**Product:** six-axis industrial robot arm with a laser wire deposition head

**Who needs it and why**
- Firms that build up and repair metal parts in their own cells. They run the machines over several shifts and pay for every repair.
- They want one arm for deposition and, with the head off, for general handling.

**Goals**
- Payload 45 kg at the tool flange; reach 2.05 m from the base's turning axis to the wrist centre.
- Work all round the base, with no dead sector.
- Bare arm: forearm roll and tool flange each turn at least one full turn either way.
- Speed: 150°/s on the three main axes, 220°/s on the next two, 300°/s at the flange, also when moving together.
- Repeat a position at the wire tip within 0.2 mm.
- Bead quality must not depend on the direction of travel.

**Service**
- The wrist is exchanged in the cell within two hours, without draining the rest of the arm.
- Optics dirtied by spatter are changed in minutes.
- Each axis can be freed by hand after a stoppage; position survives a power cut.

**Limits**
- Arm and head: 550 kg at most.
- 400 V three-phase, 1.5 kW average over the working cycle.
- Metal dust, spatter and splashes.
- ISO 10218-1.

**Must fit**
- Floor: three M16 studs, evenly spaced on a 480 mm circle.
- Tools: 63 mm pilot, six M10 threads on a 100 mm circle, 8 mm pin.
- Drives and controller stand in a separate cabinet.
- Laser cabinet: six fibres of 200 W, 0.8 to 1.2 mm wire and cooling water in three 42 mm conduits; argon in a thin hose of its own.

**Volume and cost**
- 1,500 a year.
- Works cost of arm and head: €35,000 at most.

The designer's answer:

**1. What the load asks of the arm**

45 kg weighs 441 N. The worst case for the shoulder is the arm stretched out level; for the stops it is an overrun at top speed. Each kilogram at the wrist costs the shoulder 18 N m, so heavy things belong near the elbow or below it.

**2. Links that give 2.05 m**

The shoulder stands 175 mm ahead of axis 1 and 495 mm up. The lower arm is 900 mm long; the forearm is 960 mm, set 175 mm above the elbow. Reach is 175 + 900 + √(960² + 175²) = 2,051 mm.

- *A parallel link* would put motor 3 at the shoulder, but adds joints to make and maintain, and limits how far the forearm folds.
- *A balancer* would relieve axis 2. With its centre 200 mm out from the flange, the load takes 441 N × 2.21 m = 975 N m, and the arm itself about 1,900 N m (an estimate). One motor and reducer give 3,200 N m, so the cost target rules the balancer out.
- *A forked lower arm* needs a second bearing at each joint, bored in line. A one-sided arm needs none, because the reducers' own main bearings carry the tilting load.

**3. Six drives**

| Axis | Ratio | Motor at top speed | Load | Rated torque |
|---|---|---|---|---|
| 1 | 152 | 4,430 rpm at 175°/s | inertia only | 1,100 N m |
| 2 | 153 | 4,460 rpm at 175°/s | about 2,900 N m | 3,200 N m |
| 3 | 153 | 4,460 rpm at 175°/s | about 900 N m | 1,200 N m |
| 4 | 91.2 | 3,800 rpm at 250°/s | 148 N m | 270 N m |
| 5 | 114.8 | 4,780 rpm at 250°/s | 148 N m | 245 N m |
| 6 | 82.2 | 4,930 rpm at 360°/s | 88 N m | 110 N m |

For axes 4 and 5 the load stands 200 mm out from the flange: 441 N × 0.335 m. For axis 6 it hangs 200 mm off centre. The large motors may run at 4,500 rpm and the small ones at 5,000. At 1.5 kW average, motors without fans should do.

Axes 1, 2, 3 and 5 have cycloidal reducers. Axis 6 has a strain wave unit, whose cup reaches back into the tilt body.

**4. A full circle, and cables through its middle**

Motor 1 stands 160 mm off centre and drives a 126-tooth gear on a hollow reducer. That leaves a 65 mm bore for the harness; a motor on the axis would block it.

A fixed stop pin would meet its lug about 10° short of a half turn. This 40 mm pin hangs on a dowel and swings 18° each way, so the arm covers ±180° and still has a hard stop. In a crash the pin bends and is replaced. It should absorb 2.9 kJ against the arm's 2.4 kJ; both are estimates to be tested.

**5. Stops at shoulder and elbow**

Rubber dampers sit on both sides of a cast anvil at each joint, and are met one degree past the range. A full-speed overrun of axis 3 with 45 kg at the flange brings about 370 J, which should take about 14 of the damper's 15.6 mm. That needs a test, as one of the ribs meets only about 25 mm of its damper's length. The ribs run round the gearbox.

**6. A wrist driven from the elbow**

Motors in the wrist would each add 3.7 kg at 0.96 m, or 35 N m at the elbow, and their cables would limit the forearm's roll. Three motors on a plate beside axis 3 avoid both. Axis 4 is driven by two spur pairs. Axes 5 and 6 are driven by two concentric shafts through the forearm tube, so there is nothing to wind up.

The tube is about 100 mm across with an 8 mm wall. Its stress is near 10 MPa (about 550 N m over 56,000 mm³), so stiffness decides: ductile iron has some 2.4 times the modulus of aluminium.

**7. A wrist that comes off sealed**

The wrist has its own splined input shafts, which slide into couplings that stay in the forearm. Lip seals at both ends keep the tube dry, so neither gear case is drained. Six M10 screws and a dowel hold the joint. Zero marks on every axis restore the calibration.

**8. Little play at the wire**

The last pair of axis 4 has 0.03 mm of play at 81 mm radius, or 1.3 minutes of arc; the first pair adds 0.25. At the wire tip, up to 433 mm from the axis, that is 0.19 mm if the load reverses. So spur flanks are honed, layshafts are picked to suit each housing, and shims set the mitre gears.

**9. A head that works in every direction**

Wire fed from the side would make the bead depend on the direction of travel. Here the wire runs down the middle, and six beams meet it at 23°. Three drawers each hold the cover glasses of two beams and come out after one screw. The nozzle is copper, to carry heat away.

**10. Materials**

Base, frame and lower arm are ductile iron, which is stiff and cheap where weight matters least. The forearm tube and the tilt body are iron too; the other housings from the elbow onward are cast aluminium A356, for the mass limit and axis 2.

**11. Cables and hoses**

Motors 2 and 3 sit on their axes, so the harness can't pass through those joints. It winds in a greased half turn inside the base, rises through axis 1, and runs outside the lower arm in clamps, where it can be inspected and changed. The three conduits run over a spool at the elbow. Glands on a shelf in the head take their pull.

**Making, at 1,500 a year**
- *Large housings and links:* sand cast over cores. Patterns cost far less than dies, and welded frames would need more labour. The shapes get draft, generally 1.5°, and 3 mm of stock on machined faces.
- *Lower arm:* both joint faces milled and their pilots bored in one set-up.
- *Gears and splined shafts:* 16MnCr5, turned, hobbed or milled, case hardened, ground on their seats.
- *Sheet plates, hood and head cover:* laser cut, bent where needed.
- *Motor, head and spool plates:* milled from aluminium plate.
- *Conduit spool and cap:* injection moulded ABS.
- *Dampers:* moulded NBR.
- *Bought:* motors with brakes and resolvers, reducers, bearings, seals, collimators, wire feeder.

**Assembly**
1. Join frame and gearbox 1, set them on the base, fit the cable guide from below, then motor 1.
2. Add gearbox 2, motor 2 and the lower arm.
3. Fit gearbox 3 and motor 3 to the arm housing; join it to the lower arm.
4. Build the upper arm on the bench: tube, gears, shafts, motor plate, then the finished wrist. Screw it on as one unit.
5. Lay the harness; fit boards and covers, fill with oil, calibrate.
6. On site: anchors, head, spool, conduits.

**Check against the brief**
- *Payload 45 kg:* to be tested. The rated torques above cover it, but the arm's own share is still to be weighed, and the cables of axis 2 have nothing to spare in a long hold at full stretch.
- *Reach:* met, 2,051 mm.
- *Full circle:* met on the bare arm, ±180°; to be tested with the conduits that come up from the floor.
- *Roll and flange turns:* met on the bare arm, ±400°. With the head on, the conduits' twist limits both, and the cell's program must respect it.
- *Speeds:* to be tested. The motors' top speeds allow 175, 250 and 360°/s, but lifting 45 kg at full stretch at 150°/s takes 2,900 N m × 2.62 rad/s = 7.6 kW from a 5 kW motor, which can only be a short burst. With axes 4 and 5 at top speed in the worst direction, axis 6 falls just short of 360 but stays above 300.
- *Repeatability 0.2 mm:* missed if the load reverses, otherwise to be tested. Axis 4 could use nearly all of it, and axis 6 adds 0.7 minutes of arc at 275 mm, or 0.06 mm, so a load that reverses on both gives 0.25 mm. The cell's program must therefore reach each position from the same side, which costs a little time. Beads laid to and fro can't do that: for them the miss stays open, and the play of axes 4 and 6 must shrink by more than a fifth.
- *Even bead:* to be tested.
- *Mass:* met, 445 kg of arm and 15.5 kg of head, or about 460 kg against 550.
- *1.5 kW average:* to be tested.
- *Wrist exchange in two hours, quick glass change:* to be tested.
- *Freeing axes:* met with the power on, by six brake buttons at the base. They need the cabinet's 24 V, which a power cut would take away, so the cabinet, which isn't modelled, must get a standby battery of 7 Ah. All six brakes together draw 3.0 A, or 3 Ah in an hour. A loaded axis sinks when freed, so it must be propped first.
- *Keeping position:* served by a turn counter with a 2.6 Ah battery. How long a cut it outlasts isn't shown until its current is measured.
- *Dust and splashes:* to be tested.
- *Several shifts:* not shown. The life of gears, reducers and harness has to be worked out for the working cycle.
- *ISO 10218-1:* missed, as a full-speed overrun with full load would crush the shoulder's damper and may use up the elbow's. The rest is to be tested.
- *Studs, tool flange, laser supplies:* met: three M16 on 480 mm; 63 mm pilot, six M10 on 100 mm, 8 mm pin; six 200 W collimators, three 42 mm conduits, a separate argon hose.
- *Separate cabinet:* met, the arm carries only two small boards.
- *€35,000:* not costed. Served by the missing balancer and link, sand castings, stock bearings, and resolvers on the motors only.

**Weak spots**
- A full-speed overrun of axis 2 with the arm stretched out carries about 1.9 kJ, far beyond its damper. The damper would be crushed, and the lugs must be crash tested. Steel crush buffers must replace the rubber there; their size has to be worked out for more than that, as a load 200 mm out adds to it and the arm's weight pushes on while they give way. This may cost some range.
- The elbow stop sees an estimated 85 kN. The corner at its root may reach the yield point of the aluminium. Loads that stand out from the flange make this worse: at 200 mm, 45 kg adds ½ × 45 kg × (1.31² − 1.11²) m² × (3.05 rad/s)², or about 100 J, which may use up the damper. The ribs need thicker roots and the dampers more stroke, both worked out for that load.
- With all motors loaded without end, the cable bundle bears about 14 A on axis 2, against the motor's 17.8 A. Long pauses at full stretch belong on the brake. Once the lasting current passes 14 A, the controller must by itself stop the arm and close all six brakes, which share one supply; this function has yet to be written. If the weighed arm needs more, motor 2 must get wires thicker than 4 mm².
- With head and spool fitted, the safety controller keeps axis 3 above −135° and axis 5 within ±90°.

**An arm that can outrun its stops**

The model that follows has neither the steel buffers at the shoulder nor the thicker ribs and longer damper stroke at the elbow. They hold up its release until they are worked out and crash tested.

design.py (build123d, millimetres) builds the pieces and their assembly, and ends with product, the parts list, where each made piece names the folder of its shop programs. Its other words: bodies: what moves as one, the first standing still; joins: how the copies of a body hold; joints: a tree, each at 0 in the pose drawn; stops: copies that meet at the end of a range; couples: gears, screws, belts and cables; followers: pushed along until they touch; cables: drawn only; order: each copy with the way it comes from, and how far; show: about six seconds of the product at work; stands: false if it is held, hung or bolted down; mounted: what a wall, door or bench holds; pushed: stays until it is moved on; yearly: how many are made in a year; spec: the ratings, loads, sizes and flows of such a product; drives: what moves each axis; tools: tool points with their payload; harnesses: wires and cables with their ends, holds and runs, cut to length. Part 1 of 6:

FILE: design.py
"""Six-axis industrial arm, 45 kg at 2.05 m, with a laser wire deposition head and its conduits."""
import math
from collections import namedtuple
from contextlib import contextmanager
from functools import cache

from build123d import *


# ---------------------------------------------------------------- axes
SHOULDER_X, SHOULDER_Z, LOWER_ARM, ELBOW_OFFSET, FOREARM, WRIST = 175, 495, 900, 175, 960, 135
POSE = (10, -49, 29, 0, 20, 0)
RANGES = ((-180, 180), (-90, 150), (-180, 75), (-400, 400), (-125, 120), (-400, 400))
CELL_LIMITS = {3: (-135, 75), 5: (-90, 90)}  # the safety controller's supervised ranges while the cell's spool and head are bolted on; they hold at every angle of axes 4 and 6
SPEEDS = (175, 175, 175, 250, 250, 360)

# ---------------------------------------------------------------- shop sizes
DRAFT = math.tan(math.radians(1.5))
STOCK = 3  # on cast faces that are machined
PLAY, WIDE_PLAY = 0.04, 0.12  # off a pilot's diameter; off a wide one's
TIGHT, DRIVEN = 0.01, 0.06  # interference of a bearing's seat; of a bushing, or a large cup in aluminium
GASKET, GASKET_GAP = 1, 0.8
PITCH = {3: 0.5, 4: 0.7, 5: 0.8, 6: 1, 8: 1.25, 10: 1.5, 12: 1.75, 16: 2}
CLEAR = {3: 3.4, 4: 4.5, 5: 5.5, 6: 6.6, 8: 9, 10: 11, 12: 13.5, 16: 18}
COUNTERBORE = {3: 6.5, 4: 8, 5: 10, 6: 11, 8: 15, 10: 18, 12: 22}
KEYS = {12: (4, 2.5, 1.8), 19: (6, 3.5, 2.8), 22: (6, 3.5, 2.8), 25: (4, 2.5, 1.8), 28: (8, 4, 3.3), 30: (4, 2.5, 1.8)}  # width, depth in shaft and in hub; the thin hubs on 25 and 30 take a small key
KEY_LENGTH, CORD, SEAL_AT, MOTOR_PILOT = 10, 2, 8, 6  # parallel keys; O-rings, and their place on a gearbox's pilot; depth of a motor's pilot

# ---------------------------------------------------------------- bought units
Motor = namedtuple("Motor", "square length flange pilot circle screw shaft reach shoulder end_screw")
MAIN_MOTOR = Motor(120, 220, 14, 110, 130, 8, 22, 55, 6, 8)  # axes 1 and 3; IEC 60072 flange FF130
SHOULDER_MOTOR = Motor(150, 250, 16, 130, 165, 10, 28, 58, 6, 10)  # axis 2; IEC 60072 flange FF165
WRIST_MOTOR = Motor(80, 160, 10, 70, 90, 6, 19, 35, 20, 4)  # axes 4 to 6
Bearing = namedtuple("Bearing", "bore outside width")
TAPER, DOUBLE_ROW, SMALL_BALL, SHAFT_BALL = Bearing(90, 125, 23), Bearing(25, 52, 20.6), Bearing(12, 28, 8), Bearing(30, 47, 9)
SPOOL_BALL, NEEDLE, LAY_TAPER, NOSE_BALL = Bearing(80, 100, 10), Bearing(16, 22, 12), Bearing(15, 35, 11.75), Bearing(12, 21, 7)
SHIM, MESH_SHIM, END_PLAY, RING_DEEP = 1.5, 0.5, 0.3, 0.8 * CORD
GUIDE_SEAL, TUBE_SEAL, TRUNNION_SEAL = Bearing(75, 95, 10), Bearing(110, 130, 12), Bearing(85, 110, 8)
OUTER_SEAL, INNER_SEAL = Bearing(35, 47, 7), Bearing(16, 22, 3)  # at both ends of the drive shafts: gear case and wrist each keep their oil, and the tube is dry
LEAD_IN, LEAD_ANGLE = {16: 14, 35: 32, 75: 70.7, 85: 80.4}, 25  # DIN 3760: the cone that opens a seal's lip starts at this diameter
Clip = namedtuple("Clip", "groove rim thick")  # diameters of the groove and of the ring's free edge; the groove is 0.1 wider than the ring
CLIPS = {47: Clip(48.2, 43.6, 1.5), 30: Clip(29, 33.6, 1.5), 28: Clip(29.4, 23.6, 1.2), 12: Clip(11.5, 15.1, 1)}
SEALING_CAP_D, SEALING_CAP_T = 22, 4
MAIN_WASHER, PINION_WASHER, WHEEL_WASHER = Bearing(8.4, 30, 3), Bearing(4.3, 25, 2), Bearing(6.4, 32, 2.5)  # under the screws that draw gears onto their shafts
REDUCTION = {1: 41, 2: 153, 3: 153, 5: 51, 6: 51}

# ---------------------------------------------------------------- gears
# Play is the backlash of the pair, half off each gear's teeth. At the joints it comes to 1.5 minutes of arc on axis 4, 0.3 on axis 5 and 0.7 on axis 6.
# Each wrist motor shifts 0.08 either way in its pilot bore; that sets its pinion's play with the gear case shut, and its four screws then clamp it.
# The last mesh of axis 4 has fixed centres, good to 0.03, which is 0.02 of play: it can't bind. Layshafts are sorted by tooth span in steps of 0.01, and picked for the measured housing.
# After hardening, a gear shop hones the spur flanks to ISO 1328 grade 5 and laps the mitres in pairs. This shop has no machine for that, so its programs cut them to final size
Gear = namedtuple("Gear", "module teeth width shift play")
PINION_1, CENTRE_GEAR = Gear(2, 34, 20, 0, 0.08), Gear(2, 126, 20, 0, 0.08)
PINION_4, LAY_WHEEL = Gear(1, 12, 12, 0.3, 0.04), Gear(1, 152, 10, -0.3, 0.04)
LAY_PINION, TUBE_WHEEL = Gear(1.5, 15, 32, 0.4, 0.03), Gear(1.5, 108, 30, -0.4, 0.03)  # 1,010 MPa on the flanks at 270 N m
WRIST_PINION, INNER_WHEEL, SHAFT_WHEEL, CHEEK_WHEEL = (Gear(1.5, teeth, 10, 0, 0.06) for teeth in (40, 43, 60, 90))
LARGE_MITRE, SMALL_MITRE = Gear(3, 20, 12, 0, 0.06), Gear(3, 12, 9, 0, 0.06)  # set by a shim behind each gear
OUTER_SPLINE, INNER_SPLINE = Gear(1, 34, 16, 0, 0.04), Gear(1, 16, 16, 0, 0.04)  # 2 and 6 MPa at the motors' peak, with half the teeth bearing


def centres(a, b):
    return a.module * (a.teeth + b.teeth) / 2


def pressed_on(d):
    """The bore of a keyed gear that is pressed on cold, up to a shoulder. Those that an end screw draws on have the nominal bore."""
    return d - TIGHT


def polar(radius, angle, u=0, v=0):
    return u + radius * math.cos(math.radians(angle)), v + radius * math.sin(math.radians(angle))


def swung(x, z, angle, u=0, v=0):
    """A point of a link that has turned by that angle about a level axis at u, v."""
    return polar(z, 90 - angle, *polar(x, -angle, u, v))


# ---------------------------------------------------------------- base
BASE_R, BASE_TOP, BASE_DISH, BASE_UNDER, BASE_WALL = 215, 110, 100, 80, 13
FEET, FOOT_END, FOOT_HALF, FOOT_TOP, ANCHOR_R, ANCHOR_HIGH = (0, 120, 240), 266, 52, 36, 240, 58
TOE_NOTCHES, FOOT_HOLE, GUSSET_HOLES = ((FOOT_END, -18), (FOOT_END, 18)), (ANCHOR_R - 32, -12), ((212, 84), (232, 58))  # on the front foot
HUB_1_Z, HUB_1_UNDER, HUB_1_PILOT, HUB_1_SCREW_R = 122, 97, 150, 92
RIB_ANGLES, BUSHING_D, BUSHING_LENGTH = (*range(30, 140, 20), *range(230, 340, 20)), 28, 12
BOX_X, BOX_FRONT, BOX_HALF, BOX_TOP = -312, -238, 128, 182
PLATE_Z, PLATE_HALF, PLATE_HIGH, PLATE_T = 93, 126, 87, 4
HOOD_DEEP, HOOD_T = 72, 2.5
GUIDE_BORE, GUIDE_TOP, GUIDE_FLANGE, GUIDE_SCREW_R = 65, 288, 6, 48
DRAIN_AT, OIL_WAY_X, OIL_WAY_Z, HUB_1_RING_Z = (160, -24, 132), 178, 108, HUB_1_Z - 2.7
BOTTOM_D, BOTTOM_Z, BOTTOM_T = 412, 6, 2  # shuts the room of the boards from below, and the harness glides on it
STANDOFF, BOARD_T = 12, 1.6
MEASURING_BOARD, MEASURING_AT = (124, 80), (-40, -26)  # size; place on the connector plate
BRAKE_BOARD, BRAKE_AT, BUTTON_PITCH, BUTTON_ROW, BUTTON_HOLE = (110, 46), (-46, 43), 15, 12, 11
BRAKE_OHMS, MOTOR_AMPS, MOTOR_MM2 = (42, 32, 42, 64, 64, 64), (7, 17.8, 7, 2.6, 2.6, 2.6), (1.5, 4, 1.5, 0.5, 0.5, 0.5)
POWER_AT, SIGNAL_AT, BATTERY_AT = (80, 25), (78, -49), (40, 24)

# ---------------------------------------------------------------- frame
SKIRT_R, SKIRT_Z, DECK_UNDER, DECK_TOP = 164, 186, 270, 288
CASE_1_D, CASE_1_FLANGE, CASE_1_SCREW_R, CENTRE_GEAR_Z, CENTRE_PILOT, CENTRE_SCREW_R = 270, 24, 149, 240, 90, 54
CENTRE_WEB, PINION_1_RECESS = 10, 14
MOTOR_1_ANGLE, MOTOR_1_Z = 165, 320
MOTOR_1_AT = polar(centres(PINION_1, CENTRE_GEAR), MOTOR_1_ANGLE)
RING_R, RING_HALF, MOTOR_2_Y, RING_BOSS_AT = 192, 55, 75, (165, -18, 694)
CASE_2_D, CASE_2_Y, CASE_2_FLANGE, CASE_2_SCREW_R = 284, -30, 24, 156
# In a crash the stop pin bends by 44 degrees before it would leave the lug, and is replaced: that takes 2.9 kJ, and the outstretched arm with 45 kg at top speed has 2.4
STOP_PIN_X, STOP_PIN_D, STOP_PIN_END = 212, 40, 158
STOP_PIN_Z, STOP_PIN_HEAD, STOP_PIN_SWING, STOP_SLOT, PIVOT_D, PIVOT_LENGTH, PIVOT_SUNK = 295, 20, 18, 18, 16, 80, 22  # it swings aside, so that the stop comes just past 180 degrees each way
STOP_LUG_TOP, STOP_LUG_HALF, STOP_LUG_ROOT = BOX_TOP, 10, 26
HATCH_AT, TIE_POST = (18, 60, 335), 30  # a second entry plate shuts the cable way, and with it the base

# ---------------------------------------------------------------- lower arm
ARM_PARTING, ARM_WALL = -146, 11
# height, half depth, outer face, its half width, outer shoulder, inner face, its half width
ARM_ROWS = ((25, 132, -226, 68, -180, -82, 42), (200, 127, -222, 66, -178, -80, 40), (370, 119, -226, 64, -182, -92, 36),
            (540, 110, -235, 62, -190, -109, 32), (710, 102, -238, 52, -192, -117, 30), (880, 96, -216, 42, -178, -120, 30))
HUB_2_R, HUB_2_Y, HUB_2_PILOT, HUB_2_SCREW_R = 142, -132, 180, 113
HUB_3_R, HUB_3_Y, HUB_3_PILOT, HUB_3_SCREW_R = 105, -135, 120, 80
HUB_SEAT, HUB_RIM = -158, -170
HUB_2_ANGLES = (*range(180, 361, 15), 75, 90, 105)
HUB_3_GROUPS = (30, 150, 270)
HUB_3_ANGLES = tuple(group + step for group in HUB_3_GROUPS for step in (-27, -9, 9, 27))
ARM_BOSSES = tuple((x, y, z) for y, z in ((-229, 209), (-241, 514)) for x in (-56, 56))
ARM_CLAMPS = ((0, -229, 165), (0, -239, 765))
CLAMP_LEAN = 20  # the upper clamp aims the elbow loop forward, clear of the spool
# An anvil on the arm's inner face at each joint has a damper on either side, which a lug of the next link squeezes against it just past the range's end.
Anvil = namedtuple("Anvil", "half y z")  # half its thickness; the middle of its dampers
ANVILS, OVERTRAVEL = {2: Anvil(56, -82, 226), 3: Anvil(23, -128, 762)}, 1
DAMPER_WIDE, DAMPER_LONG, DAMPER_HIGH, DAMPER_SLEEVE = 40, 60, 24, Bearing(8.4, 11, 4)
TIE_PAD_AT, TIE_PAD_SIDE, TIE_PAD_T = (123, -156, 335), 56, 10
CLAMP_LONG, CLAMP_WIDE, CLAMP_HIGH, CLAMP_PITCH, POWER_D, SIGNAL_D = 53, 30, 27, 29, 16, 13.5  # DIN 3015-3 group 2, M8

# ---------------------------------------------------------------- arm housing and gear housing
HOUSING_FRONT, HOUSING_CHIN, HOUSING_RIGHT, HOUSING_LEFT, HOUSING_WALL = 100, 112, -90, 212, 10
CASE_3_D, CASE_3_SEAT, CASE_3_Y, CASE_3_FLANGE, CASE_3_SCREW_R, MOTOR_3_Y = 200, 258, -68, 20, 112, 20
SEAT_WALL = 16  # between gearbox 3's seat and the motors' room; it ties the right wall, with the stop on it, to the gearbox's ring
HOUSING_SIDE = ((71, -83, 47), (93, 34, 25), (116, 77, -10), (96, 317, 10), (-104, 257, 50), (-131, 60, 50), (-70, -60, 70))  # outline at the cover
COVER_RIM = ((65, -83, 47), (87, 34, 25), (110, 77, -10), (75, 300, 25), *HOUSING_SIDE[4:])
COVER_SCREWS = ((89, 268), (89, 178), (89, 88), (103, -50), (-30, -119), (-157, 8), (-154, 175), (-124, 290), (0, 306))
COVER_NOTCHES = (0, 0, 0, 0, 265, 205, 170, 120, 95)  # the way that each screw's pocket opens
COVER_SEAT, COVER_TOP, COVER_BULGE, COVER_RIBS = 224, 238, 280, (-30, 66)
# The stops of axis 3 bear the 85 kN of an overrun at top speed with 45 kg: each is the tip of a rib that runs round the gearbox, under the damper
ELBOW_STOPS = (((-6, 132, 6), (93, 84, 6), (93, 144, 6), (-6, 144, 6)), ((74, -74, 8), (97, -92, 8), (147, -42, 24), (174, 49.5, 8), (96, 49.5, 8)))
MOTOR_PLATE_T, GEAR_SCREW_X, NOSE_X = 18, 174, 305
GEAR_FACE = HOUSING_FRONT + MOTOR_PLATE_T
GEAR_CORNERS = ((-78, 122), (-15, 78), (95, 88), (197, 140), (197, 285), (128, 311), (40, 311), (-20, 305), (-78, 228))
GEAR_SCREWS = ((-80, 119), *GEAR_CORNERS[1:-1], (-80, 231))  # one in each corner; the two beside the tube wheel stand further out, so that their spot faces leave the oil room its wall
GEAR_DOWELS, TWIN_SCREW = ((-50, 98), (197, 215)), (-41, 286)  # the twin screw shares a pocket, and ends in the motor plate
DOWEL_FLOAT = 0.5  # each way, of the second dowel in its slot
MOTOR_PLATE_SCREWS = ((-49, 267), (84, 311), (197, 250), (146, 114), (40, 83))  # they keep the gear case shut when the upper arm is off
LAYSHAFT_ANGLE, MOTOR_4_ANGLE, MOTOR_5_ANGLE, MOTOR_6_ANGLE = 14, 48, 90, -35
LAYSHAFT_AT = polar(centres(LAY_PINION, TUBE_WHEEL), LAYSHAFT_ANGLE, 0, ELBOW_OFFSET)
MOTOR_AT = {4: polar(centres(PINION_4, LAY_WHEEL), MOTOR_4_ANGLE, *LAYSHAFT_AT),
            5: polar(centres(WRIST_PINION, SHAFT_WHEEL), MOTOR_5_ANGLE, 0, ELBOW_OFFSET),
            6: polar(centres(WRIST_PINION, INNER_WHEEL), MOTOR_6_ANGLE, 0, ELBOW_OFFSET)}
WHEEL_6_X, WHEEL_5_X, LAY_WHEEL_X, TUBE_WHEEL_X, LAY_BEARING_X = 120, 131, 150, 162, 197  # rear faces
LAYSHAFT_D, LAY_HUB, LAY_KEY_AT, LAY_KEY_LENGTH, TUBE_WHEEL_SEAT = 19, 16, 136, 20, 20
LAY_HOLES, LAY_HOLE_D, LAY_HOLE_R, LAY_HOLE_START = 12, 18, 60, 22  # in the lay wheel: the tube wheel's screws and their driver pass through
PINION_START, PINION_END = WRIST_MOTOR.shoulder, WHEEL_5_X + WRIST_PINION.width - HOUSING_FRONT  # from a wrist motor's flange
PINION_SHANK, PINION_RELIEF = 10, 4  # the motor 4 pinion is shrunk into its hub, which holds 40 N m against the motor's 9.5
OIL_PLUGS = ((250, 55, 106), (216, 68, 274), (206, 128, 264))
ENTRY_AT, ENTRY_SIZE, ENTRY_WINDOW, ENTRY_T, BRACKET_T = (115, -30), (130, 76), (90, 50, 12), 3, 4
GROMMETS, GROMMET_HOLE, TRUNK_D = ((20, 0), (-20, 0)), 28, 21  # the trunk holds the wires of all six motors
BRACKET_REACH, BRACKET_TOP, BRACKET_SCREWS, BRACKET_CLAMP = 128, 48, ((0, 20), (30, 20)), (-32, 14)
SPOOL_AT, SPOOL_R, SPOOL_LENGTH, SPOOL_PLATE_Y, SPOOL_PLATE_T = (5, 208), 126, 166, -94, 12
SPOOL_SCREWS, SPOOL_FLOOR, DISC_T, DISC_SCREW_R = ((-52, 163), (-52, 253), (62, 253), (62, 163)), 4, 4, 29

# ---------------------------------------------------------------- forearm and wrist
TUBE_START, TUBE_BORE, TUBE_PILOT, TUBE_SCREW_R, WRIST_FACE = 194, 56, 5.5, 36.5, 730
CONE_BOSS_X, FLANGE_NOTCHES = 370, ((706, -32), (706, 32))
WRIST_SECTION = (196, 144, 44)  # width, height and corner radius at the wrist's joint face
WRIST_SCREWS, WRIST_SEAT = ((-13, -61), (13, -61), (-54, 59), (54, 59), (-73, 53), (73, 53)), 745
SCREW_POCKET = ((WRIST_SEAT + 8.5, 40, 8.5), (782, 40, 8.5), (826, 74, 8.5), (WRIST_SEAT + 8.5, 80, 8.5))  # runs out beside the cover, with room for a key above the heads
CHEEK_R, CHEEK_IN, CHEEK_OUT, TILT_HALF = 90, 34, 88, 30
CROSS_X = FOREARM - centres(SHAFT_WHEEL, CHEEK_WHEEL)
BEARING_IN, SHAFT_END = 46, 84  # from a mitre pair's apex
BEARING_OUT = BEARING_IN + DOUBLE_ROW.width
SMALL_MITRE_IN, SMALL_MITRE_OUT, LARGE_MITRE_IN = 13, 26, 23
WHEEL_HUB = SHAFT_END - BEARING_OUT - SHAFT_WHEEL.width
WHEEL_RECESS, NOSE_BALL_AT, NOSE_RELIEF = 3, SMALL_MITRE_OUT + MESH_SHIM, DOUBLE_ROW.bore - PLAY
SHAFT_TIP, SHAFT_SHOULDER = SHAFT_END - WHEEL_RECESS - 0.5, BEARING_IN - MESH_SHIM
SMALL_KEY_AT, LARGE_KEY_AT, WHEEL_KEY_AT = 15, 35, 69
# The tubular drive shafts stay in the forearm, each located both ways by the bearing on its tail shaft; the wrist's splined input shafts slide into their couplings
OUTER_TUBE, INNER_TUBE, HOLLOW, FLOAT = Bearing(30, 38, 27), Bearing(12, 20, 24), 17, 2  # bore of the socket, outside, length of the socket
OUTER_TUBE_X, INNER_TUBE_X, NEEDLE_SEAT, SHAFT_BALL_X, SMALL_BALL_X = 205, 233, 17, 167, 107
Coupling = namedtuple("Coupling", "spline bore outside mouth")  # mouth: from the apex of the wrist's mitre gears
OUTER_COUPLING, INNER_COUPLING = Coupling(OUTER_SPLINE, 37, 44, 84), Coupling(INNER_SPLINE, 19, 25, 126)
COLLAR, RUN_OUT = 8, 14  # the collar centres the coupling, and its O-ring keeps the grease in; the neck lets a 60 mm hob run out
COUPLING_SOCKET = COLLAR + RUN_OUT
SPLINE_END = FLOAT + COUPLING_SOCKET + OUTER_SPLINE.width  # from a coupling's mouth
TAIL_KEY_AT = WHEEL_5_X + WHEEL_RECESS + 2
CARTRIDGE_D, CARTRIDGE_PILOT, CARTRIDGE_FLANGE, CARTRIDGE_SCREW_R, CARTRIDGE_RING, WRIST_DOWEL = 78, 102, 10, 44, 16, (0, 62)
RETAINER_D, RETAINER_BORE, RETAINER_T, RETAINER_SCREW_R = 76, 45, 2, 32.5
CASE_5_D, CASE_5_Y, CASE_5_FLANGE_D, CASE_5_SCREW_R, OUTPUT_5_SCREW_R, OUTPUT_5_PILOT = 118, 58, 140, 64.5, 42, 30
TRUNNION_SCREW_R, TRUNNION_ANGLES, TRUNNION_PILOT, TRUNNION_GRIP, TILT_BORE = 33, (45, 85, 160, 200, 275, 315), 54, 30, 44
TRUNNION_RING, OUTPUT_5_RING = 75, 96  # bores of the O-rings round the two screw circles
CASE_6_D, CASE_6_X, CASE_6_FLANGE, CASE_6_DEEP, CASE_6_SCREW_R, TILT_NOSE_R = 112, 110, 9, 8, 62.5, 69
CUP_D, CUP_X, OUTPUT_6_D = 86, 79, 104  # the size 32 flexspline reaches back between the cheeks and is fixed there; its toothed ring is the output
NOSE_ROOM = ((46, 72), (50, 75), (52, 92), (59, 94.5), (66, 98), (71, 105))  # radius and distance from axis 5 of what the tilt body's nose needs
FLANGE_D, FLANGE_T, FLANGE_PILOT, FLANGE_CIRCLE, FLANGE_SCREW_R, OUTPUT_6_PILOT = 125, 15, 63, 100, 46, 50
WRIST_COVER = ((FOREARM, 0, 87), (CROSS_X, 0, 63))
WRIST_POCKET = ((FOREARM, 0, 72), (CROSS_X, 0, 50.5))
WRIST_COVER_SCREWS = (*(polar(79.5, a, FOREARM) for a in (-100, -60, -20, 20, 60, 100)), *(polar(56, a, CROSS_X) for a in (100, 180, 260)))
OIL_WAYS = tuple(polar(44, a, CROSS_X) for a in (-140, -112, 112, 140))
WRIST_COVER_T, WRIST_COVER_SEAT, WRIST_PLUG_Y, CHEEK_PLUG_Y = 10, 95, 97, -77
WRIST_DAMPER_AT, WRIST_DAMPER_SIZE, WRIST_DAMPER_HIGH = (863, 0, -41), (16, 48), 12  # the tilt body's nose meets it a degree past its range

# ---------------------------------------------------------------- deposition head
HEAD_HALF, HEAD_BOTTOM, HEAD_TOP, HEAD_PLATE_T, HEAD_FLOOR = 70, -110, 432, 25, 11
HEAD_X, COLUMN_D, COLUMN_TOP, COLUMN_FLAT, COLUMN_PILOT, COLUMN_FLOOR, COLUMN_SEAT = 200, 72, 28, 32, 44, -96, 114
FEEDER_D, FEEDER_TOP, MANIFOLD_R, NOZZLE_PILOT, WIRE_GUIDE_D = 40, 210, 42, 42, 6
BEAM_SPOT_D, BEAM_SPOT_DEEP, CLAMP_SPOT = 12, 85, 27  # spot faces that start the drills square: in the drawers' floors, and so far out from the wire guide's clamp
STICK_OUT, GUIDE_CLAMP_Z, NOZZLE_SCREW_R = 12, -226, 25  # the beams pass 1.5 clear of the wire guide's tip
CONE_R, CONE_TOP, CONE_RIM, CONE_TIP, FOCUS_Z = 104, -106, -134, -246, -275
BEAM_ANGLE, BEAM_LENGTH, BEAMS, COLLIMATOR_D, COLLIMATOR_DEEP = 23, 168, (24, 96, 144, 216, 264, 336), 22, 55
CONE_FLAT, DRAWER_Z, DRAWER_FLOOR, DRAWER_SEAT, DRAWER_SECTION = 83, -188, 22, 54, (64, 16, 7)  # three flats, and between them three drawers of cover glasses
GLASS_D, GLASS_T, GLASS_AT = 14, 2, 96  # from the focus
SHELF_TOP, SHELF_T, SHELF_HALF, SHELF_SCREWS = 370, 5, 54, tuple((y, z) for y in (-38, 38) for z in (345, 315))  # takes the conduits' pull
GLAND_THREAD, GLAND_HIGH = 40, 34
FERRULE, WATER_PORTS, FLOW_PORT = 26, {1: (12, 14), -1: (12, -14)}, 130
SHROUD_BOTTOM, SHROUD_RISE, SHROUD_T = 110, 0.34, 1.5
SHROUD_PLAN = ((12, HEAD_HALF), (195, HEAD_HALF), (268, 30))  # inside, on each side of the middle
SHROUD_SCREWS = tuple((19, z) for z in (122, 270, 420))
HEAD_BRACKET_SCREWS = tuple((y, z) for y in (-58, 58) for z in (-85, 90))
COLUMN_SCREWS, COLUMN_SEAM = (-45, 5), -8
PLATE_BLANKS, BRACKET_BLANKS, COLUMN_BLANKS = ((19, 100), (19, -50)), ((66, 90), (66, -55)), ((-9, -35), (9, -35))  # screws that blank the threads for accessories
CONDUIT_D, CONDUIT_HOLES, CAP_START, CAP_SCREWS = 42, ((222, 0), (172, 26), (135, -24)), 100, ((130, 464), (172, 478))
MOULDED_WALL, CAP_FILLET, CAP_LIFT, CAP_TAIL, INSERT_D = 3.5, 2, 0.4, (62, 550), 7
CAP_SIDE = ((110, 400, 10), (290, 400, 10), (262, 535, 16), (140, 440, 150), (*CAP_TAIL, 18), (62, 492, -30))
PANEL_SCREWS, TAPPING_HOLE = tuple((186, z) for z in (122, 270, 420)), 2.8
BRACKET_BEVEL = ((80, HEAD_HALF - 1.6), (118, 30))  # where its sides lean in
FLOW_UNIT_AT, FLOW_UNIT, FLOW_SCREWS = (88, 156), (120, 42, 32), ((-35, 0), (35, 0))

# ================================================================ features
WAYS = {"+x": (1, 0, 0), "-x": (-1, 0, 0), "+y": (0, 1, 0), "-y": (0, -1, 0), "+z": (0, 0, 1), "-z": (0, 0, -1)}
FEATURES = []  # the sizes of what the machines cut, in the order in which it is modelled
WASTE = []


def facing(way, x=0, y=0, z=0):
    """A place on a face that looks that way."""
    return Plane((x, y, z), x_dir=(0, 1, 0) if "x" in way else (1, 0, 0), z_dir=WAYS[way]).location


def point(axis, level, u, v):
    return {"x": (level, u, v), "y": (u, level, v), "z": (u, v, level)}[axis]


def spots(way, level, points):
    return [facing(way, *point(way[1], level, u, v)) for u, v in points]


def circle_of(radius, angles, u=0, v=0, start=0):
    """Points on a bolt circle: so many evenly spaced, or at the angles given."""
    angles = [start + 360 * k / angles for k in range(angles)] if isinstance(angles, int) else angles
    return [polar(radius, a, u, v) for a in angles]


def raised(places, height):
    return [place * Pos(0, 0, height) for place in places]


def oblong(u0, u1, v0, v1, r):
    return ((u0 + r, v0 + r, r), (u1 - r, v0 + r, r), (u1 - r, v1 - r, r), (u0 + r, v1 - r, r))


def centred(wide, high, r, u=0, v=0):
    return oblong(u - wide / 2, u + wide / 2, v - high / 2, v + high / 2, r)


def crowned(wide, high, r):
    """A rounded rectangle whose sides lean in from their middles, for draft."""
    u, v = wide / 2 - r, high / 2 - r
    half = ((u, 0), (u - v * DRAFT, v - u * DRAFT), (0, v), (v * DRAFT - u, v - u * DRAFT))
    return tuple((side * a, side * b, r) for side in (1, -1) for a, b in half)


def belt_arcs(circles, inset=0):
    """Start, middle, end and radius of each arc of an outline stretched anticlockwise round circles (u, v, r); a negative r is a hollow."""
    rings = [(u, v, r - inset) for u, v, r in circles]
    leaves = [math.degrees(math.atan2(b[1] - a[1], b[0] - a[0]) - math.acos((a[2] - b[2]) / math.dist(a[:2], b[:2]))) for a, b in zip(rings, rings[1:] + rings[:1])]
    arcs = []
    for k, (u, v, r) in enumerate(rings):
        sweep = (leaves[k] - leaves[k - 1]) % 360 - (360 if r < 0 else 0)
        arcs.append((*(polar(r, leaves[k - 1] + sweep * share, u, v) for share in (0, 0.5, 1)), r))
    return arcs


def belt(axis, level, circles, inset=0):
    if len(circles) == 1:
        u, v, r = circles[0]
        return Wire.make_circle(r - inset, Plane(facing("+" + axis, *point(axis, level, u, v))))
    arcs = [[point(axis, level, *p) for p in arc[:3]] for arc in belt_arcs(circles, inset)]
    return Wire([edge for arc, after in zip(arcs, arcs[1:] + arcs[:1]) for edge in (Edge.make_three_point_arc(*arc), Edge.make_line(arc[2], after[0]))])


def lofted(axis, *sections, smooth=False):
    """A solid through sections (level, circles) or (level, circles, inset)."""
    return Solid.make_loft([belt(axis, *section) for section in sections], ruled=not smooth)


def slab(axis, circles, start, end):
    return Solid.extrude(Face(belt(axis, start, circles)), Vector(point(axis, end - start, 0, 0)))


def eased(solid, axis, level, radius):
    """The solid with its edges at that level rounded."""
    k = "xyz".index(axis)
    return solid.fillet(radius, [e for e in solid.edges() if all(abs(tuple(e @ t)[k] - level) < 1e-3 for t in (0, 0.5, 1))])


def boss(axis, circles, root, top, edge=0, slope=DRAFT):
    """A drafted pad, with its top edge rounded."""
    solid = lofted(axis, (root, circles), (top, circles, abs(top - root) * slope))
    return eased(solid, axis, top, edge) if edge else solid


def parted(axis, circles, start, parting, end, edge=0):
    """A pad that is drafted both ways from the parting."""
    solid = lofted(axis, (start, circles, abs(parting - start) * DRAFT), (parting, circles), (end, circles, abs(end - parting) * DRAFT))
    return eased(eased(solid, axis, start, edge), axis, end, edge) if edge else solid


def spun(profile, place=Location()):
    """A solid of revolution from corners (r, z), or (r, z, fillet)."""
    section = Face(Wire.make_polygon([(p[0], 0, p[1]) for p in profile]))
    for r, z, radius in (p for p in profile if len(p) == 3):
        section = section.fillet_2d(radius, [section.vertices().sort_by_distance((r, 0, z))[0]])
    return place * Solid.revolve(section, 360, Axis.Z)


def grooved(d, start, groove, end):
    """Steps of a pilot with an O-ring groove."""
    return [(d, start, groove - 0.7 * CORD), (d - 2 * RING_DEEP, groove - 0.7 * CORD, groove + 0.7 * CORD), (d, groove + 0.7 * CORD, end)]


def clip_groove(d, start, end, clip, face, side):
    """Steps of a shaft or bore with the groove for a ring that lies on that side of a bearing's face."""
    near, far = sorted((face, face + side * (clip.thick + 0.1)))
    return [(d, start, near), (clip.groove, near, far), (d, far, end)]


def lead_length(seal):
    return round((seal.bore - LEAD_IN[seal.bore]) / 2 / math.tan(math.radians(LEAD_ANGLE)), 1)


def stepped(outside, inside=(), edge=0.5, sharp=None):
    """The profile of a turned piece from its steps (diameter, from, to), each list rising; a gap between two steps is a cone.
    Outer corners are chamfered, but for those of diameter sharp, of grooves and of shallow steps."""
    corners = [(d / 2, z) for d, *ends in outside for z in ends]
    corners += [(d / 2, z) for d, *ends in inside or [(0, outside[0][1], outside[-1][2])] for z in ends][::-1]
    rims = [rim for steps, side in ((outside, 1), (inside, -1)) for a, b, c in zip(steps, steps[1:], steps[2:]) if side * a[0] > side * b[0] < side * c[0] for rim in ((a[0] / 2, a[-1]), (c[0] / 2, c[1]))]
    profile = []
    for before, here, after in zip(corners[-1:] + corners, corners, corners[1:] + corners[:1]):
        a, b = Vector(before) - Vector(here), Vector(after) - Vector(here)
        if edge and here not in rims and 2 * here[0] not in (0, sharp) and b.cross(a).Z > 0 and min(a.length, b.length) > max(2 * edge, 1.7):
            profile += [tuple(Vector(here) + way.normalized() * edge)[:2] for way in (a, b)]
        else:
            profile.append(here)
    return profile


def remove(*solids):
    add(list(solids), mode=Mode.SUBTRACT, clean=False)


def blend(radius):
    """A cast fillet where what was last added meets the rest."""
    fillet(edges(Select.NEW), radius)


@contextmanager
def machining():
    """The cut features of a piece are taken from it together."""
    WASTE.clear()
    yield
    remove(*WASTE)


def machined(kind, places, tool, **sizes):
    places = places if isinstance(places, list) else [places]
    FEATURES.append(dict(kind=kind, places=places, **sizes))
    WASTE.extend(place * tool for place in places)


def turned(profile):
    FEATURES.append(dict(kind="turned", profile=profile))
    add(spun(profile))


def faced(places, d, above, inner=0):
    """A round flat: all that stands above the place is cut away."""
    machined("face", places, spun([(inner / 2, 0), (d / 2, 0), (d / 2, above), (inner / 2, above)]), d=d, depth=0, above=above, inner=inner)


def bored(places, d, depth, lead=0):
    """A flat-bottomed bore; one with a lead-in chamfer is an H7 seat."""
    mouth = [(d / 2, -lead), (d / 2 + lead, 0)] if lead else [(d / 2, 0)]
    machined("bore", places, spun([(0, -depth), (d / 2, -depth), *mouth, (0, 0)]), d=d, depth=depth, above=0, inner=0, lead=lead)


def ring_seat(place, pilot):
    """A counterbore for an O-ring that lies round a pilot and seals the joint face."""
    bored(place, pilot + 2.7 * CORD, RING_DEEP)


def ring_groove(place, bore):
    r, half = (bore + CORD) / 2, 0.75 * CORD
    machined("groove", place, spun([(r - half, -RING_DEEP), (r + half, -RING_DEEP), (r + half, 0), (r - half, 0)]), r=r, wide=2 * half, depth=RING_DEEP)


def undercut(place, clip, depth):
    """The groove for a retaining ring in a bore, with its far side at that depth."""
    wide = clip.thick + 0.1
    machined("undercut", place, slab("z", ((0, 0, clip.groove / 2),), -depth, wide - depth), d=clip.groove, wide=wide, depth=depth)


def drilled(places, d, depth):
    machined("drill", places, spun([(0, -depth - 0.18 * d), (d / 2, -depth), (d / 2, 0), (0, 0)]), d=d, depth=depth)


def tooling_holes(places, depth, d=CLEAR[6]):
    """Through holes that are drilled first, and hold the casting on the mill."""
    machined("tooling", places, spun([(0, -depth), (d / 2, -depth), (d / 2, 0), (0, 0)]), d=d, depth=depth)


def reamed(places, d, depth, in_jig=False, kind="ream"):
    """The jig's twist drill is more pointed than the mill's, and its reamer goes deeper."""
    pilot, (cone, end) = d / 2 - 0.1, (0.6, depth + 0.95) if in_jig else (0.36, depth)
    machined(kind, places, spun([(0, -depth - 1 - cone * pilot), (pilot, -depth - 1), (pilot, -end), (d / 2, -end), (d / 2, 0), (0, 0)]), d=d, depth=depth)


def hole_and_slot(places, d, depth):
    """For two dowels: a reamed hole locates, and a slot that points at it only clocks, so their distance may scatter."""
    hole, slot = places
    toward = (slot.inverse() * hole).position.normalized() * DOWEL_FLOAT
    circles = tuple((side * toward.X, side * toward.Y, d / 2) for side in (-1, 1))
    reamed(hole, d, depth)
    machined("slot", slot, slab("z", circles, -depth, 0), circles=circles, depth=depth)


def zero_marks(*places):
    """Holes for the pins of the calibration gauge."""
    reamed(raised(places, 1), 4, 7, in_jig=True, kind="zero")


def tapped(places, d, depth):
    """A metric coarse thread, drilled three pitches deeper."""
    core, deep = round(d - PITCH[d] + 0.01, 1), depth + 3 * PITCH[d]
    tool = spun([(0, -deep - 0.18 * core), (core / 2, -deep), (core / 2, -depth), (d / 2, -depth), (d / 2, 0), (0, 0)])
    machined("tap", places, tool, d=d, depth=depth, core=core, deep=deep)


def screw_holes(seats, d, grip, sunk=0):
    """Clearance holes under the seats of screw heads, counterbored above them."""
    if sunk:
        faced(seats, COUNTERBORE[d], sunk)
    drilled(seats, CLEAR[d], grip + 1)


def milled(places, circles, above):
    """A flat or a pocket with that outline, its floor at the place."""
    machined("pocket", places, slab("z", circles, 0, above), circles=circles, above=above)


def skimmed(place, above=12):
    """A joint face, milled right across."""
    machined("skim", place, Solid.make_box(2000, 2000, above, Plane((-1000, -1000, 0))), above=above)


def profiled(place, circles, high):
    """A plate that is milled all round."""
    FEATURES.append(dict(kind="plate", places=[place], circles=circles, high=high))
    add(place * slab("z", circles, 0, high))


def keyseat(d, start, length=KEY_LENGTH):
    """A seat for a DIN 6885 key on the +x side of a shaft along z."""
    wide, deep, _ = KEYS[d]
    milled(facing("+x", d / 2 - deep), ((0, start + wide / 2, wide / 2), (0, start + length - wide / 2, wide / 2)), deep + 1)


def keyway(d, start, end):
    """A way for a DIN 6885 key on the +x side of a bore along z."""
    wide, _, deep = KEYS[d]
    FEATURES.append(dict(kind="keyway", d=d, wide=wide, to=d / 2 + deep, start=start, end=end))
    WASTE.append(Solid.make_box(d / 2 + deep, wide, end - start, Plane((0, -wide / 2, start))))


def tip_d(gear):
    return gear.module * (gear.teeth + 2 + 2 * gear.shift)


def half_gap(gear, r):
    """Half the angle of a 20 degree involute tooth gap at radius r."""
    module, teeth, _, shift, play = gear
    pressure, pitch_r = math.radians(20), module * teeth / 2
    roll = math.acos(min(pitch_r * math.cos(pressure) / r, 1))
    tooth = module * (math.pi / 2 + 2 * shift * math.tan(pressure)) - play / 2
    return math.pi / teeth - tooth / (2 * pitch_r) - (math.tan(pressure) - pressure) + (math.tan(roll) - roll)


def tooth_outline(gear, root, tip, start):
    """At z = start, with a tooth on +x."""
    base = gear.module * gear.teeth / 2 * math.cos(math.radians(20))
    low = max(root, base)
    radii, edges = (root, low, (2 * low + tip) / 3, tip), []

    def flank(k, side):
        return [(*polar(r, 360 * (k + 0.5) / gear.teeth + side * math.degrees(half_gap(gear, r))), start) for r in radii]

    for k in range(gear.teeth):
        right, left = flank(k, -1), flank(k, 1)
        floor = [right[1], right[0], left[0], left[1]] if low > root else [right[0], left[0]]
        edges += [Edge.make_three_point_arc(*right[:0:-1]), *map(Edge.make_line, floor, floor[1:]), Edge.make_three_point_arc(*left[1:]), Edge.make_line(left[3], flank(k + 1, -1)[3])]
    return Wire(edges)


def hobbed(gear, start):
    """Spur teeth from z = start."""
    FEATURES.append(dict(kind="teeth", gear=gear, start=start))
    tip = tip_d(gear) / 2
    root = tip - 2.25 * gear.module
    remove(spun([(root - 0.2, start), (tip + 1, start), (tip + 1, start + gear.width), (root - 0.2, start + gear.width)]))
    add(Solid.extrude(Face(tooth_outline(gear, root, tip, start), [belt("z", start, ((0, 0, root - 0.4),))]), (0, 0, gear.width)), clean=False)


def spline_bore(spline):
    return spline.module * (spline.teeth - 1.5)


def broached(spline, start, end):
    """The inner teeth for that spline, right through."""
    outline = tooth_outline(spline._replace(play=-spline.play), spline_bore(spline) / 2 - 0.1, tip_d(spline) / 2 + 0.2, start)
    FEATURES.append(dict(kind="spline", outline=outline, start=start, end=end))
    WASTE.append(Solid.extrude(Face(outline), (0, 0, end - start)))


def mitre_flank(gear):
    """One flank of a stub mitre tooth gap from root to tip, in the plane 1 mm from the apex."""
    pitch_r, back = gear.module * gear.teeth / 2, gear.teeth * math.sqrt(2)
    flank = []
    for height in (-1.05, -0.5, 0.1, 0.95):
        r = pitch_r * math.sqrt(2) + height * gear.module
        angle = half_gap(gear._replace(teeth=back), r) * math.sqrt(2)
        flank.append(polar(r / (2 * math.sqrt(2) * pitch_r - r), math.degrees(angle)))
    return flank


Panel = namedtuple("Panel", "outline holes flanges", defaults=((), ()))  # corners; cut-outs as circles; (from, to, angle, Panel)


def panel_face(panel):
    face = Face(Wire.make_polygon([(*p[:2], 0) for p in panel.outline]))
    for u, v, radius in (p for p in panel.outline if len(p) == 3):
        face = face.fillet_2d(radius, [face.vertices().sort_by_distance((u, v, 0))[0]])
    return Face(face.outer_wire(), [belt("z", 0, hole) for hole in panel.holes])


def along_edge(start, end):
    return Pos(*start) * Rot(0, 0, math.degrees(math.atan2(end[1] - start[1], end[0] - start[0])))


def panel_solids(panel, t, place):
    """A panel and its flanges; each lies left of its edge and is folded up at an inside radius of one thickness."""
    yield place * Solid.extrude(panel_face(panel), (0, 0, t))
    for start, end, angle, flange in panel.flanges:
        edge, length = place * along_edge(start, end), math.dist(start, end)
        yield edge * Solid.revolve(Face(Wire.make_polygon([(0, 0, 0), (length, 0, 0), (length, 0, t), (0, 0, t)])), angle, Axis((0, 0, 2 * t), (1, 0, 0)))
        yield from panel_solids(flange, t, edge * Pos(0, 0, 2 * t) * Rot(angle, 0, 0) * Pos(0, 0, -2 * t))


def sheet(panel, t):
    FEATURES.append(dict(kind="sheet", panel=panel, t=t))
    add(list(panel_solids(panel, t, Location())))


def flat(outline, holes, t):
    face = Face(belt("z", 0, outline), [belt("z", 0, hole) for hole in holes])
    FEATURES.append(dict(kind="flat", face=face, t=t))
    extrude(face, t, dir=(0, 0, 1))


def corners(u0, u1, v0, v1, r):
    return ((u0, v0, r), (u1, v0, r), (u1, v1, r), (u0, v1, r))


def rounds(points, d):
    return tuple(((u, v, d / 2),) for u, v in points)


# ================================================================ cast shapes: the outside, and the room that the core leaves
def stop_angle(axis, end):
    return RANGES[axis - 1][end] + (2 * end - 1) * OVERTRAVEL


def stop_face(axis):
    return ANVILS[axis].half + DAMPER_HIGH - 0.5


def lug_corner(end, radius, r):
    """A corner, rounded by r, of the face that a damper meets at that end (0 or 1) of axis 2's range, so far from the axis."""
    return (*swung((2 * end - 1) * (stop_face(2) + r), radius, stop_angle(2, end), SHOULDER_X, SHOULDER_Z), r)


def lug_top(axis):
    return ANVILS[axis].y - DAMPER_WIDE / 2 + 2


def elbow_stop(end, root):
    """A rib of the arm housing, cut down to pass under the damper as far as the face that it meets."""
    side, face, under = 2 * end - 1, stop_face(3) - 5, ANVILS[3].y + DAMPER_WIDE / 2
    way_in = ((-200, -170, 5), (face + 0.9, -170, 5), (face - 0.3, under, 5), (-200, under, 5))
    rib = boss("y", ELBOW_STOPS[end], root, lug_top(3), 3, 0.018) - boss("y", ((0, 0, CASE_3_SEAT / 2 + 2.5),), -170, CASE_3_Y + 2, slope=0.018)
    return rib - Rot(0, -stop_angle(3, end), 0) * slab("z", tuple((side * x, y, r) for x, y, r in way_in[::side]), -250, 0)


@cache
def base_skin():
    with BuildPart() as skin:
        add(spun([(0, -STOCK), (BASE_R, -STOCK), (BASE_R - 3, 82, 8), (BASE_R - 22, BASE_TOP, 6), (180, BASE_TOP), (172, BASE_DISH),
                  (114, BASE_DISH), (112, HUB_1_Z + STOCK), (0, HUB_1_Z + STOCK)], Rot(0, 0, 180)))
        rib = boss("z", oblong(104, 186, -10, 10, 4), BASE_DISH - 3, BASE_TOP - 1)
        add([*(Rot(0, 0, a) * rib for a in RIB_ANGLES), boss("z", oblong(136, DRAIN_AT[0] + 0.5, DRAIN_AT[1] - 15, DRAIN_AT[1] + 15, 5), BASE_DISH - 3, DRAIN_AT[2] + 14, 2)])
        add(boss("z", oblong(104, OIL_WAY_X - 2, DRAIN_AT[1] - 11, DRAIN_AT[1] + 11, 4), BASE_DISH - 2, OIL_WAY_Z + 10, 2))
        foot = lofted("z", (-STOCK, oblong(150, FOOT_END, -FOOT_HALF, FOOT_HALF, 10)), (FOOT_TOP + 6, oblong(150, FOOT_END, -FOOT_HALF, FOOT_HALF, 10), 1.2),
                      (BASE_TOP + 3, oblong(160, 200, -FOOT_HALF, FOOT_HALF, 10), 3))
        add([Rot(0, 0, a) * foot for a in FEET])
        add(boss("z", oblong(BOX_X - 5, BOX_FRONT + 3, -BOX_HALF - 3, BOX_HALF + 3, 8.5), -STOCK, BOX_TOP, 3, 0.018))
        add(boss("z", oblong(-270, -150, -108, 108, 14), -STOCK, 128, 8))
        blend(4)
        add(lofted("z", (124, oblong(-262, -188, -STOP_LUG_ROOT, STOP_LUG_ROOT, 6)), (STOP_LUG_TOP, oblong(-260, -198, -STOP_LUG_HALF, STOP_LUG_HALF, 4))))  # lug that the stop pin meets
        remove(*(Rot(0, 0, a) * boss("z", oblong(176, 320, -43, 43, 22), 125, FOOT_TOP + 2, 6, 0.06) for a in FEET))
    return skin.part


@cache
def base_room():
    with BuildPart() as room:
        add(spun([(0, -10), (BASE_R - BASE_WALL, -10), (BASE_R - BASE_WALL - 3, BASE_DISH - BASE_WALL, 16), (180, BASE_DISH - BASE_WALL), (168, BASE_UNDER), (108, BASE_UNDER, 5),
                  (105, HUB_1_UNDER - STOCK), (34, HUB_1_UNDER - STOCK), (33, 150), (0, 150)]))
        remove(*(Rot(0, 0, a) * boss("z", oblong(160, 320, -58, 58, 26), 125, -20) for a in FEET))
        add([slab("x", oblong(-92, 92, 16, BASE_UNDER - 1, 14), -270, -150), eased(slab("x", oblong(-88, 88, 40, 110, 14), -270, -168), "x", -168, 6)])
        add(eased(slab("x", oblong(-108, 108, 22, 164, 10), BOX_X - 20, BOX_FRONT - 12), "x", BOX_FRONT - 12, 6))
    return room.part


@cache
def frame_skin():
    upright = ((SHOULDER_X, SHOULDER_Z, RING_R), (-66, 466, -40), (-42, 385, 30), (-52, 260, 20), (212, 266, 26))
    with BuildPart() as skin:
        add(spun([(0, SKIRT_Z - 5), (SKIRT_R, SKIRT_Z - 5), (SKIRT_R, DECK_TOP - 4, 16), (0, DECK_TOP + 6)]))
        add(parted("y", upright, -RING_HALF, 0, RING_HALF, 10))
        blend(8)
        add(boss("y", centred(176, 176, 30, SHOULDER_X, SHOULDER_Z), RING_HALF - 5, MOTOR_2_Y + STOCK, slope=0.3))
        blend(8)
        add(parted("y", oblong(MOTOR_1_AT[0] - 68, -60, 226, MOTOR_1_Z + 5, 12), MOTOR_1_AT[1] - 68, 0, MOTOR_1_AT[1] + 68, 7))
        blend(8)
        add(parted("y", ((-45, 541, 22), (40, 540, 30), (128, 676, 18), (62, 668, 14)), -44, 0, 14, 6))
        blend(8)
        x, y, z = RING_BOSS_AT
        add(parted("y", oblong(x - 16, x + 16, z - 20, z + 2, 4), y - 16, 0, 14))
        rear_lug = (lug_corner(0, 203, 6), lug_corner(0, 238, 6), (-60, 280, 6), (-36, 280, 6))  # the stops of axis 2
        add(boss("y", tuple((x, z, r + 1) for x, z, r in rear_lug), 0, lug_top(2), 3))
        add(boss("y", (lug_corner(1, 236, 6), lug_corner(1, 200, 6), (118, 272, 6), (118, 248, 6)), -40, lug_top(2), 3))
        add(boss("y", ((170, 253, 11), (STOP_PIN_X, 266, 24), (236, 290, 11), (170, 290, 11)), 30, RING_HALF + 15, 4))  # backs the stop pin's slot on the left, as that lug does on the right
        x, y, z = HATCH_AT
        add(boss("y", oblong(x - ENTRY_SIZE[0] / 2 - 4, x + ENTRY_SIZE[0] / 2 + 4, DECK_TOP - 10, z + ENTRY_SIZE[1] / 2 + 4, 11), RING_HALF - 5, y + STOCK))
    return skin.part

@cache
def frame_room():
    with BuildPart() as room:
        add(spun([(0, SKIRT_Z - 20), (132, SKIRT_Z - 20), (132, DECK_UNDER, 5), (35, DECK_UNDER), (35, 320), (0, 320)]))
        add(spun([(0, 236), (42, 236, 3), (42, MOTOR_1_Z + 20), (0, MOTOR_1_Z + 20)], Pos(*MOTOR_1_AT)))
        add(parted("y", ((-34, 311, 20), (70, 305, 14), (0, 385, 20), (-34, 380, 20)), -41, 0, 38, 8))  # cable way
        add(slab("z", tuple((STOP_PIN_X, y, STOP_PIN_D / 2 - STOCK) for y in (-STOP_SLOT, STOP_SLOT)), 225, STOP_PIN_Z + STOP_PIN_HEAD + 4))
        add(slab("y", centred(*ENTRY_WINDOW, HATCH_AT[0], HATCH_AT[2]), 20, RING_HALF + 15))
        add([parted("y", hollow, -18, 0, 36, 6) for hollow in (((66, 307, 11), (140, 308, 19)), ((-3, 385, 12), (-6, 455, 9)))])
        add(spun([(0, -70), (170, -70), (170, CASE_2_Y - STOCK), (138, CASE_2_Y - STOCK), (138, 36, 14), (60, 36), (60, 100), (0, 100)], facing("+y", SHOULDER_X, 0, SHOULDER_Z)))
    return room.part


def arm_section(half, outer, outer_half, shoulder, inner, inner_half):
    right = ((outer_half, outer + 25, 25), (half - 20, shoulder, 18), (half - 18, ARM_PARTING, 18), (inner_half, inner - 25, 25))
    return (*right, *((-x, y, r) for x, y, r in right[::-1]))


def arm_windows():
    """The openings that carry the core: outline, and the side that they look to."""
    return ((((-38, 103, 23), (0, 100, 29), (38, 103, 23), (0, 106, 27)), -1), (((0, 255, 23), (0, 420, 23)), -1), (((-32, 825, 21), (32, 825, 21)), -1),
            (((0, 440, 19), (0, 490, 19)), 1), (((0, 630, 19), (0, 680, 19)), 1))


@cache
def lower_arm_skin():
    shoulder, elbow = facing("+y") * Rot(0, 0, 90), facing("+y", z=LOWER_ARM) * Rot(0, 0, -90)
    with BuildPart() as skin:
        add(lofted("z", *((z, arm_section(*row)) for z, *row in ARM_ROWS), smooth=True))
        add(spun([(0, -229), (84, -224, 26), (94, HUB_SEAT - 2, 5), (HUB_2_R - 14, HUB_SEAT - 2, 3), (HUB_2_R - 12, HUB_RIM, 3), (HUB_2_R - 0.8, HUB_RIM, 4), (HUB_2_R, ARM_PARTING), (HUB_2_R - 0.7, -120), (0, -120)], shoulder))
        add(spun([(0, -221), (HUB_3_R - 2, -203, 14), (HUB_3_R, ARM_PARTING), (HUB_3_R - 0.6, -125), (0, -125)], elbow))
        add([boss("y", ((x, z, 15),), y + 25, y, 2, 0.1) for x, y, z in ARM_BOSSES])
        blend(4)
        add([boss("y", centred(62, 38, 10, x, z), y + 20, y - 2, 2, 0.1) for x, y, z in ARM_CLAMPS])
        blend(4)
        for place, y, r in ((shoulder, HUB_2_Y, HUB_2_R), (elbow, HUB_3_Y, HUB_3_R)):  # room for the gearboxes
            remove(spun([(0, y + STOCK), (r + 10, y + STOCK, 5), (r + 32, -60), (0, -60)], place))
        add([boss("y", centred(2 * half + 8, DAMPER_LONG + 2, 6, 0, z - 3), y - 24, y + DAMPER_WIDE / 2 - 1, 3) for half, y, z in ANVILS.values()])
        x, y, z = TIE_PAD_AT
        add(parted("y", oblong(x - 18, x, z - 30, z + 30, 4), y - 30, ARM_PARTING, y + 30))
        pocket = boss("y", ((72, -39, 17), (125, -62, 17), (125, 62, 17), (72, 39, 17)), -240, HUB_SEAT - 2, 3)
        remove(*(Pos(0, 0, LOWER_ARM) * Rot(0, -a, 0) * pocket for a in HUB_3_GROUPS[:2]))
    return skin.part


@cache
def lower_arm_room():
    with BuildPart() as room:
        add(lofted("z", *((z, arm_section(*row), ARM_WALL) for z, *row in ARM_ROWS), smooth=True))
        add(Solid.make_box(400, 400, 824, Plane((-200, -400, 38))), mode=Mode.INTERSECT)
        for z, r in ((0, HUB_2_R), (LOWER_ARM, HUB_3_R)):
            remove(spun([(0, HUB_SEAT - 2), (r + 12, HUB_SEAT - 2, 10), (r + 45, -60), (0, -60)], facing("+y", z=z)))
        half, y, z = ANVILS[2]
        remove(*(boss("y", centred(120, DAMPER_LONG + 42, 14, side * (half + 30), z), -70, y - 34, 5) for side in (-1, 1)))
        half, y, z = ANVILS[3]
        remove(boss("y", oblong(-130, 130, z - 52, LOWER_ARM, 14), -100, y - 34, 5))
        add(parted("y", ((0, 0, 72), (0, 50, 60)), -212, -190, HUB_SEAT - 4, 10))
        add(boss("y", ((0, LOWER_ARM, 54),), -110, -186, 12, 0.04))
        for outline, side in arm_windows():
            add(slab("y", outline, -185, -260) if side < 0 else slab("y", outline, -150, -70))
    return room.part


@cache
def arm_housing_skin():
    left = HOUSING_LEFT + STOCK
    with BuildPart() as skin:
        waist = ((66.5, -78, 47), (88.5, 31, 25), (111.5, 74, -10), (90.5, 311, 11), (-58, 253, 50), (-76, 55, 50), (-55, -55, 70))
        add(eased(lofted("y", (-32, waist), (left, HOUSING_SIDE)), "y", -32, 10))
        cheek = lofted("y", (HOUSING_RIGHT, ((88.3, 117, 12), (88.3, 262, 12), (-50, 250, 30), (-70, 133, 26))), (-21, ((89.6, 72, 12), (89.6, 309, 12), (-58, 254, 48), (-92, 98, 30))))
        add(eased(cheek, "y", HOUSING_RIGHT, 6))
        add(boss("y", ((0, 0, 124),), -21, CASE_3_Y - STOCK, slope=0.02))
        add([boss("y", ((x, z, 12),), HOUSING_RIGHT + 8, SPOOL_PLATE_Y - 2, slope=0.1) for x, z in SPOOL_SCREWS])
        add([elbow_stop(0, -50), elbow_stop(1, -22)])
    return skin.part


@cache
def arm_housing_room():
    flanges = ((-32, 218, 12), (19, 107, 12), (83, 107, 12), (177, 226, 12), (177, 290, 12), (-32, 282, 12))
    motors = ((-20, 230, 24), (30, 118, 24), (72, 118, 24), (165, 232, 24), (165, 278, 24), (-20, 270, 24))
    with BuildPart() as room:
        waist = ((59, -78, 47), (81, 14, 25), (102, 56, -10), (67, 292, 25), (-60, 253, 50), (-78, 55, 50), (-56, -55, 70))
        belly = ((59, -82, 47), (81, 14, 25), (102, 56, -10), (67, 297, 25), (-97, 257, 50), (-123, 59, 50), (-68, -59, 70))
        mouth = ((59, -76, 27), (77, 14, 11), (98, 56, -24), (60, 284, 12), (-102, 256, 24), (-128, 60, 24), (-68, -57, 44))
        add(lofted("y", (-20, waist, HOUSING_WALL), (180, belly, HOUSING_WALL), (192, mouth), (HOUSING_LEFT + 20, mouth)))
        add(lofted("y", (HOUSING_RIGHT + 19, oblong(-70, 80, CASE_3_SEAT / 2 + SEAT_WALL, 264, 20)), (-18, oblong(-88, 80, 118, 284, 30))))
        add(slab("y", ((0, 0, CASE_3_D / 2 - 4),), CASE_3_Y - 20, 0))
        add([slab("x", motors, -66, HOUSING_FRONT), slab("x", flanges, HOUSING_FRONT - 22, HOUSING_FRONT + 20)])
        add(slab("x", centred(*ENTRY_WINDOW, *ENTRY_AT), 60, HOUSING_CHIN + 20))
    return room.part


def motor_cover_shape(wall, start):
    rim = COVER_RIM
    bulge = ((48, -79, 47), (52, 112, 30), (-128, 112, 42), (-128, 60, 48), (-68, -57, 69))
    lip = 22 * bool(wall)
    with BuildPart() as shape:
        add(eased(lofted("y", (start, rim, lip), (COVER_SEAT + 1, rim, lip + 0.6), (COVER_TOP - wall, rim, lip + 1.2 if wall else 8)), "y", COVER_TOP - wall, 1.5 if wall else 8))
        add(eased(lofted("y", (start + 2, bulge, 0.8 * lip), (COVER_BULGE - wall, bulge, 18 + wall)), "y", COVER_BULGE - wall, 10 - wall))
    return shape.part


@cache
def motor_cover_skin():
    with BuildPart() as skin:
        add(motor_cover_shape(0, HOUSING_LEFT - 2))
        add([lofted("y", (COVER_TOP - 2, oblong(60, 101, z - 4, z + 4, 3.5)), (COVER_BULGE - 8, oblong(60, 82, z - 3, z + 3, 2.5))) for z in COVER_RIBS])
    return skin.part


@cache
def motor_cover_room():
    return motor_cover_shape(5, HOUSING_LEFT - 6)


def gear_outline():
    return tuple((y, z, 15) for y, z in GEAR_CORNERS)
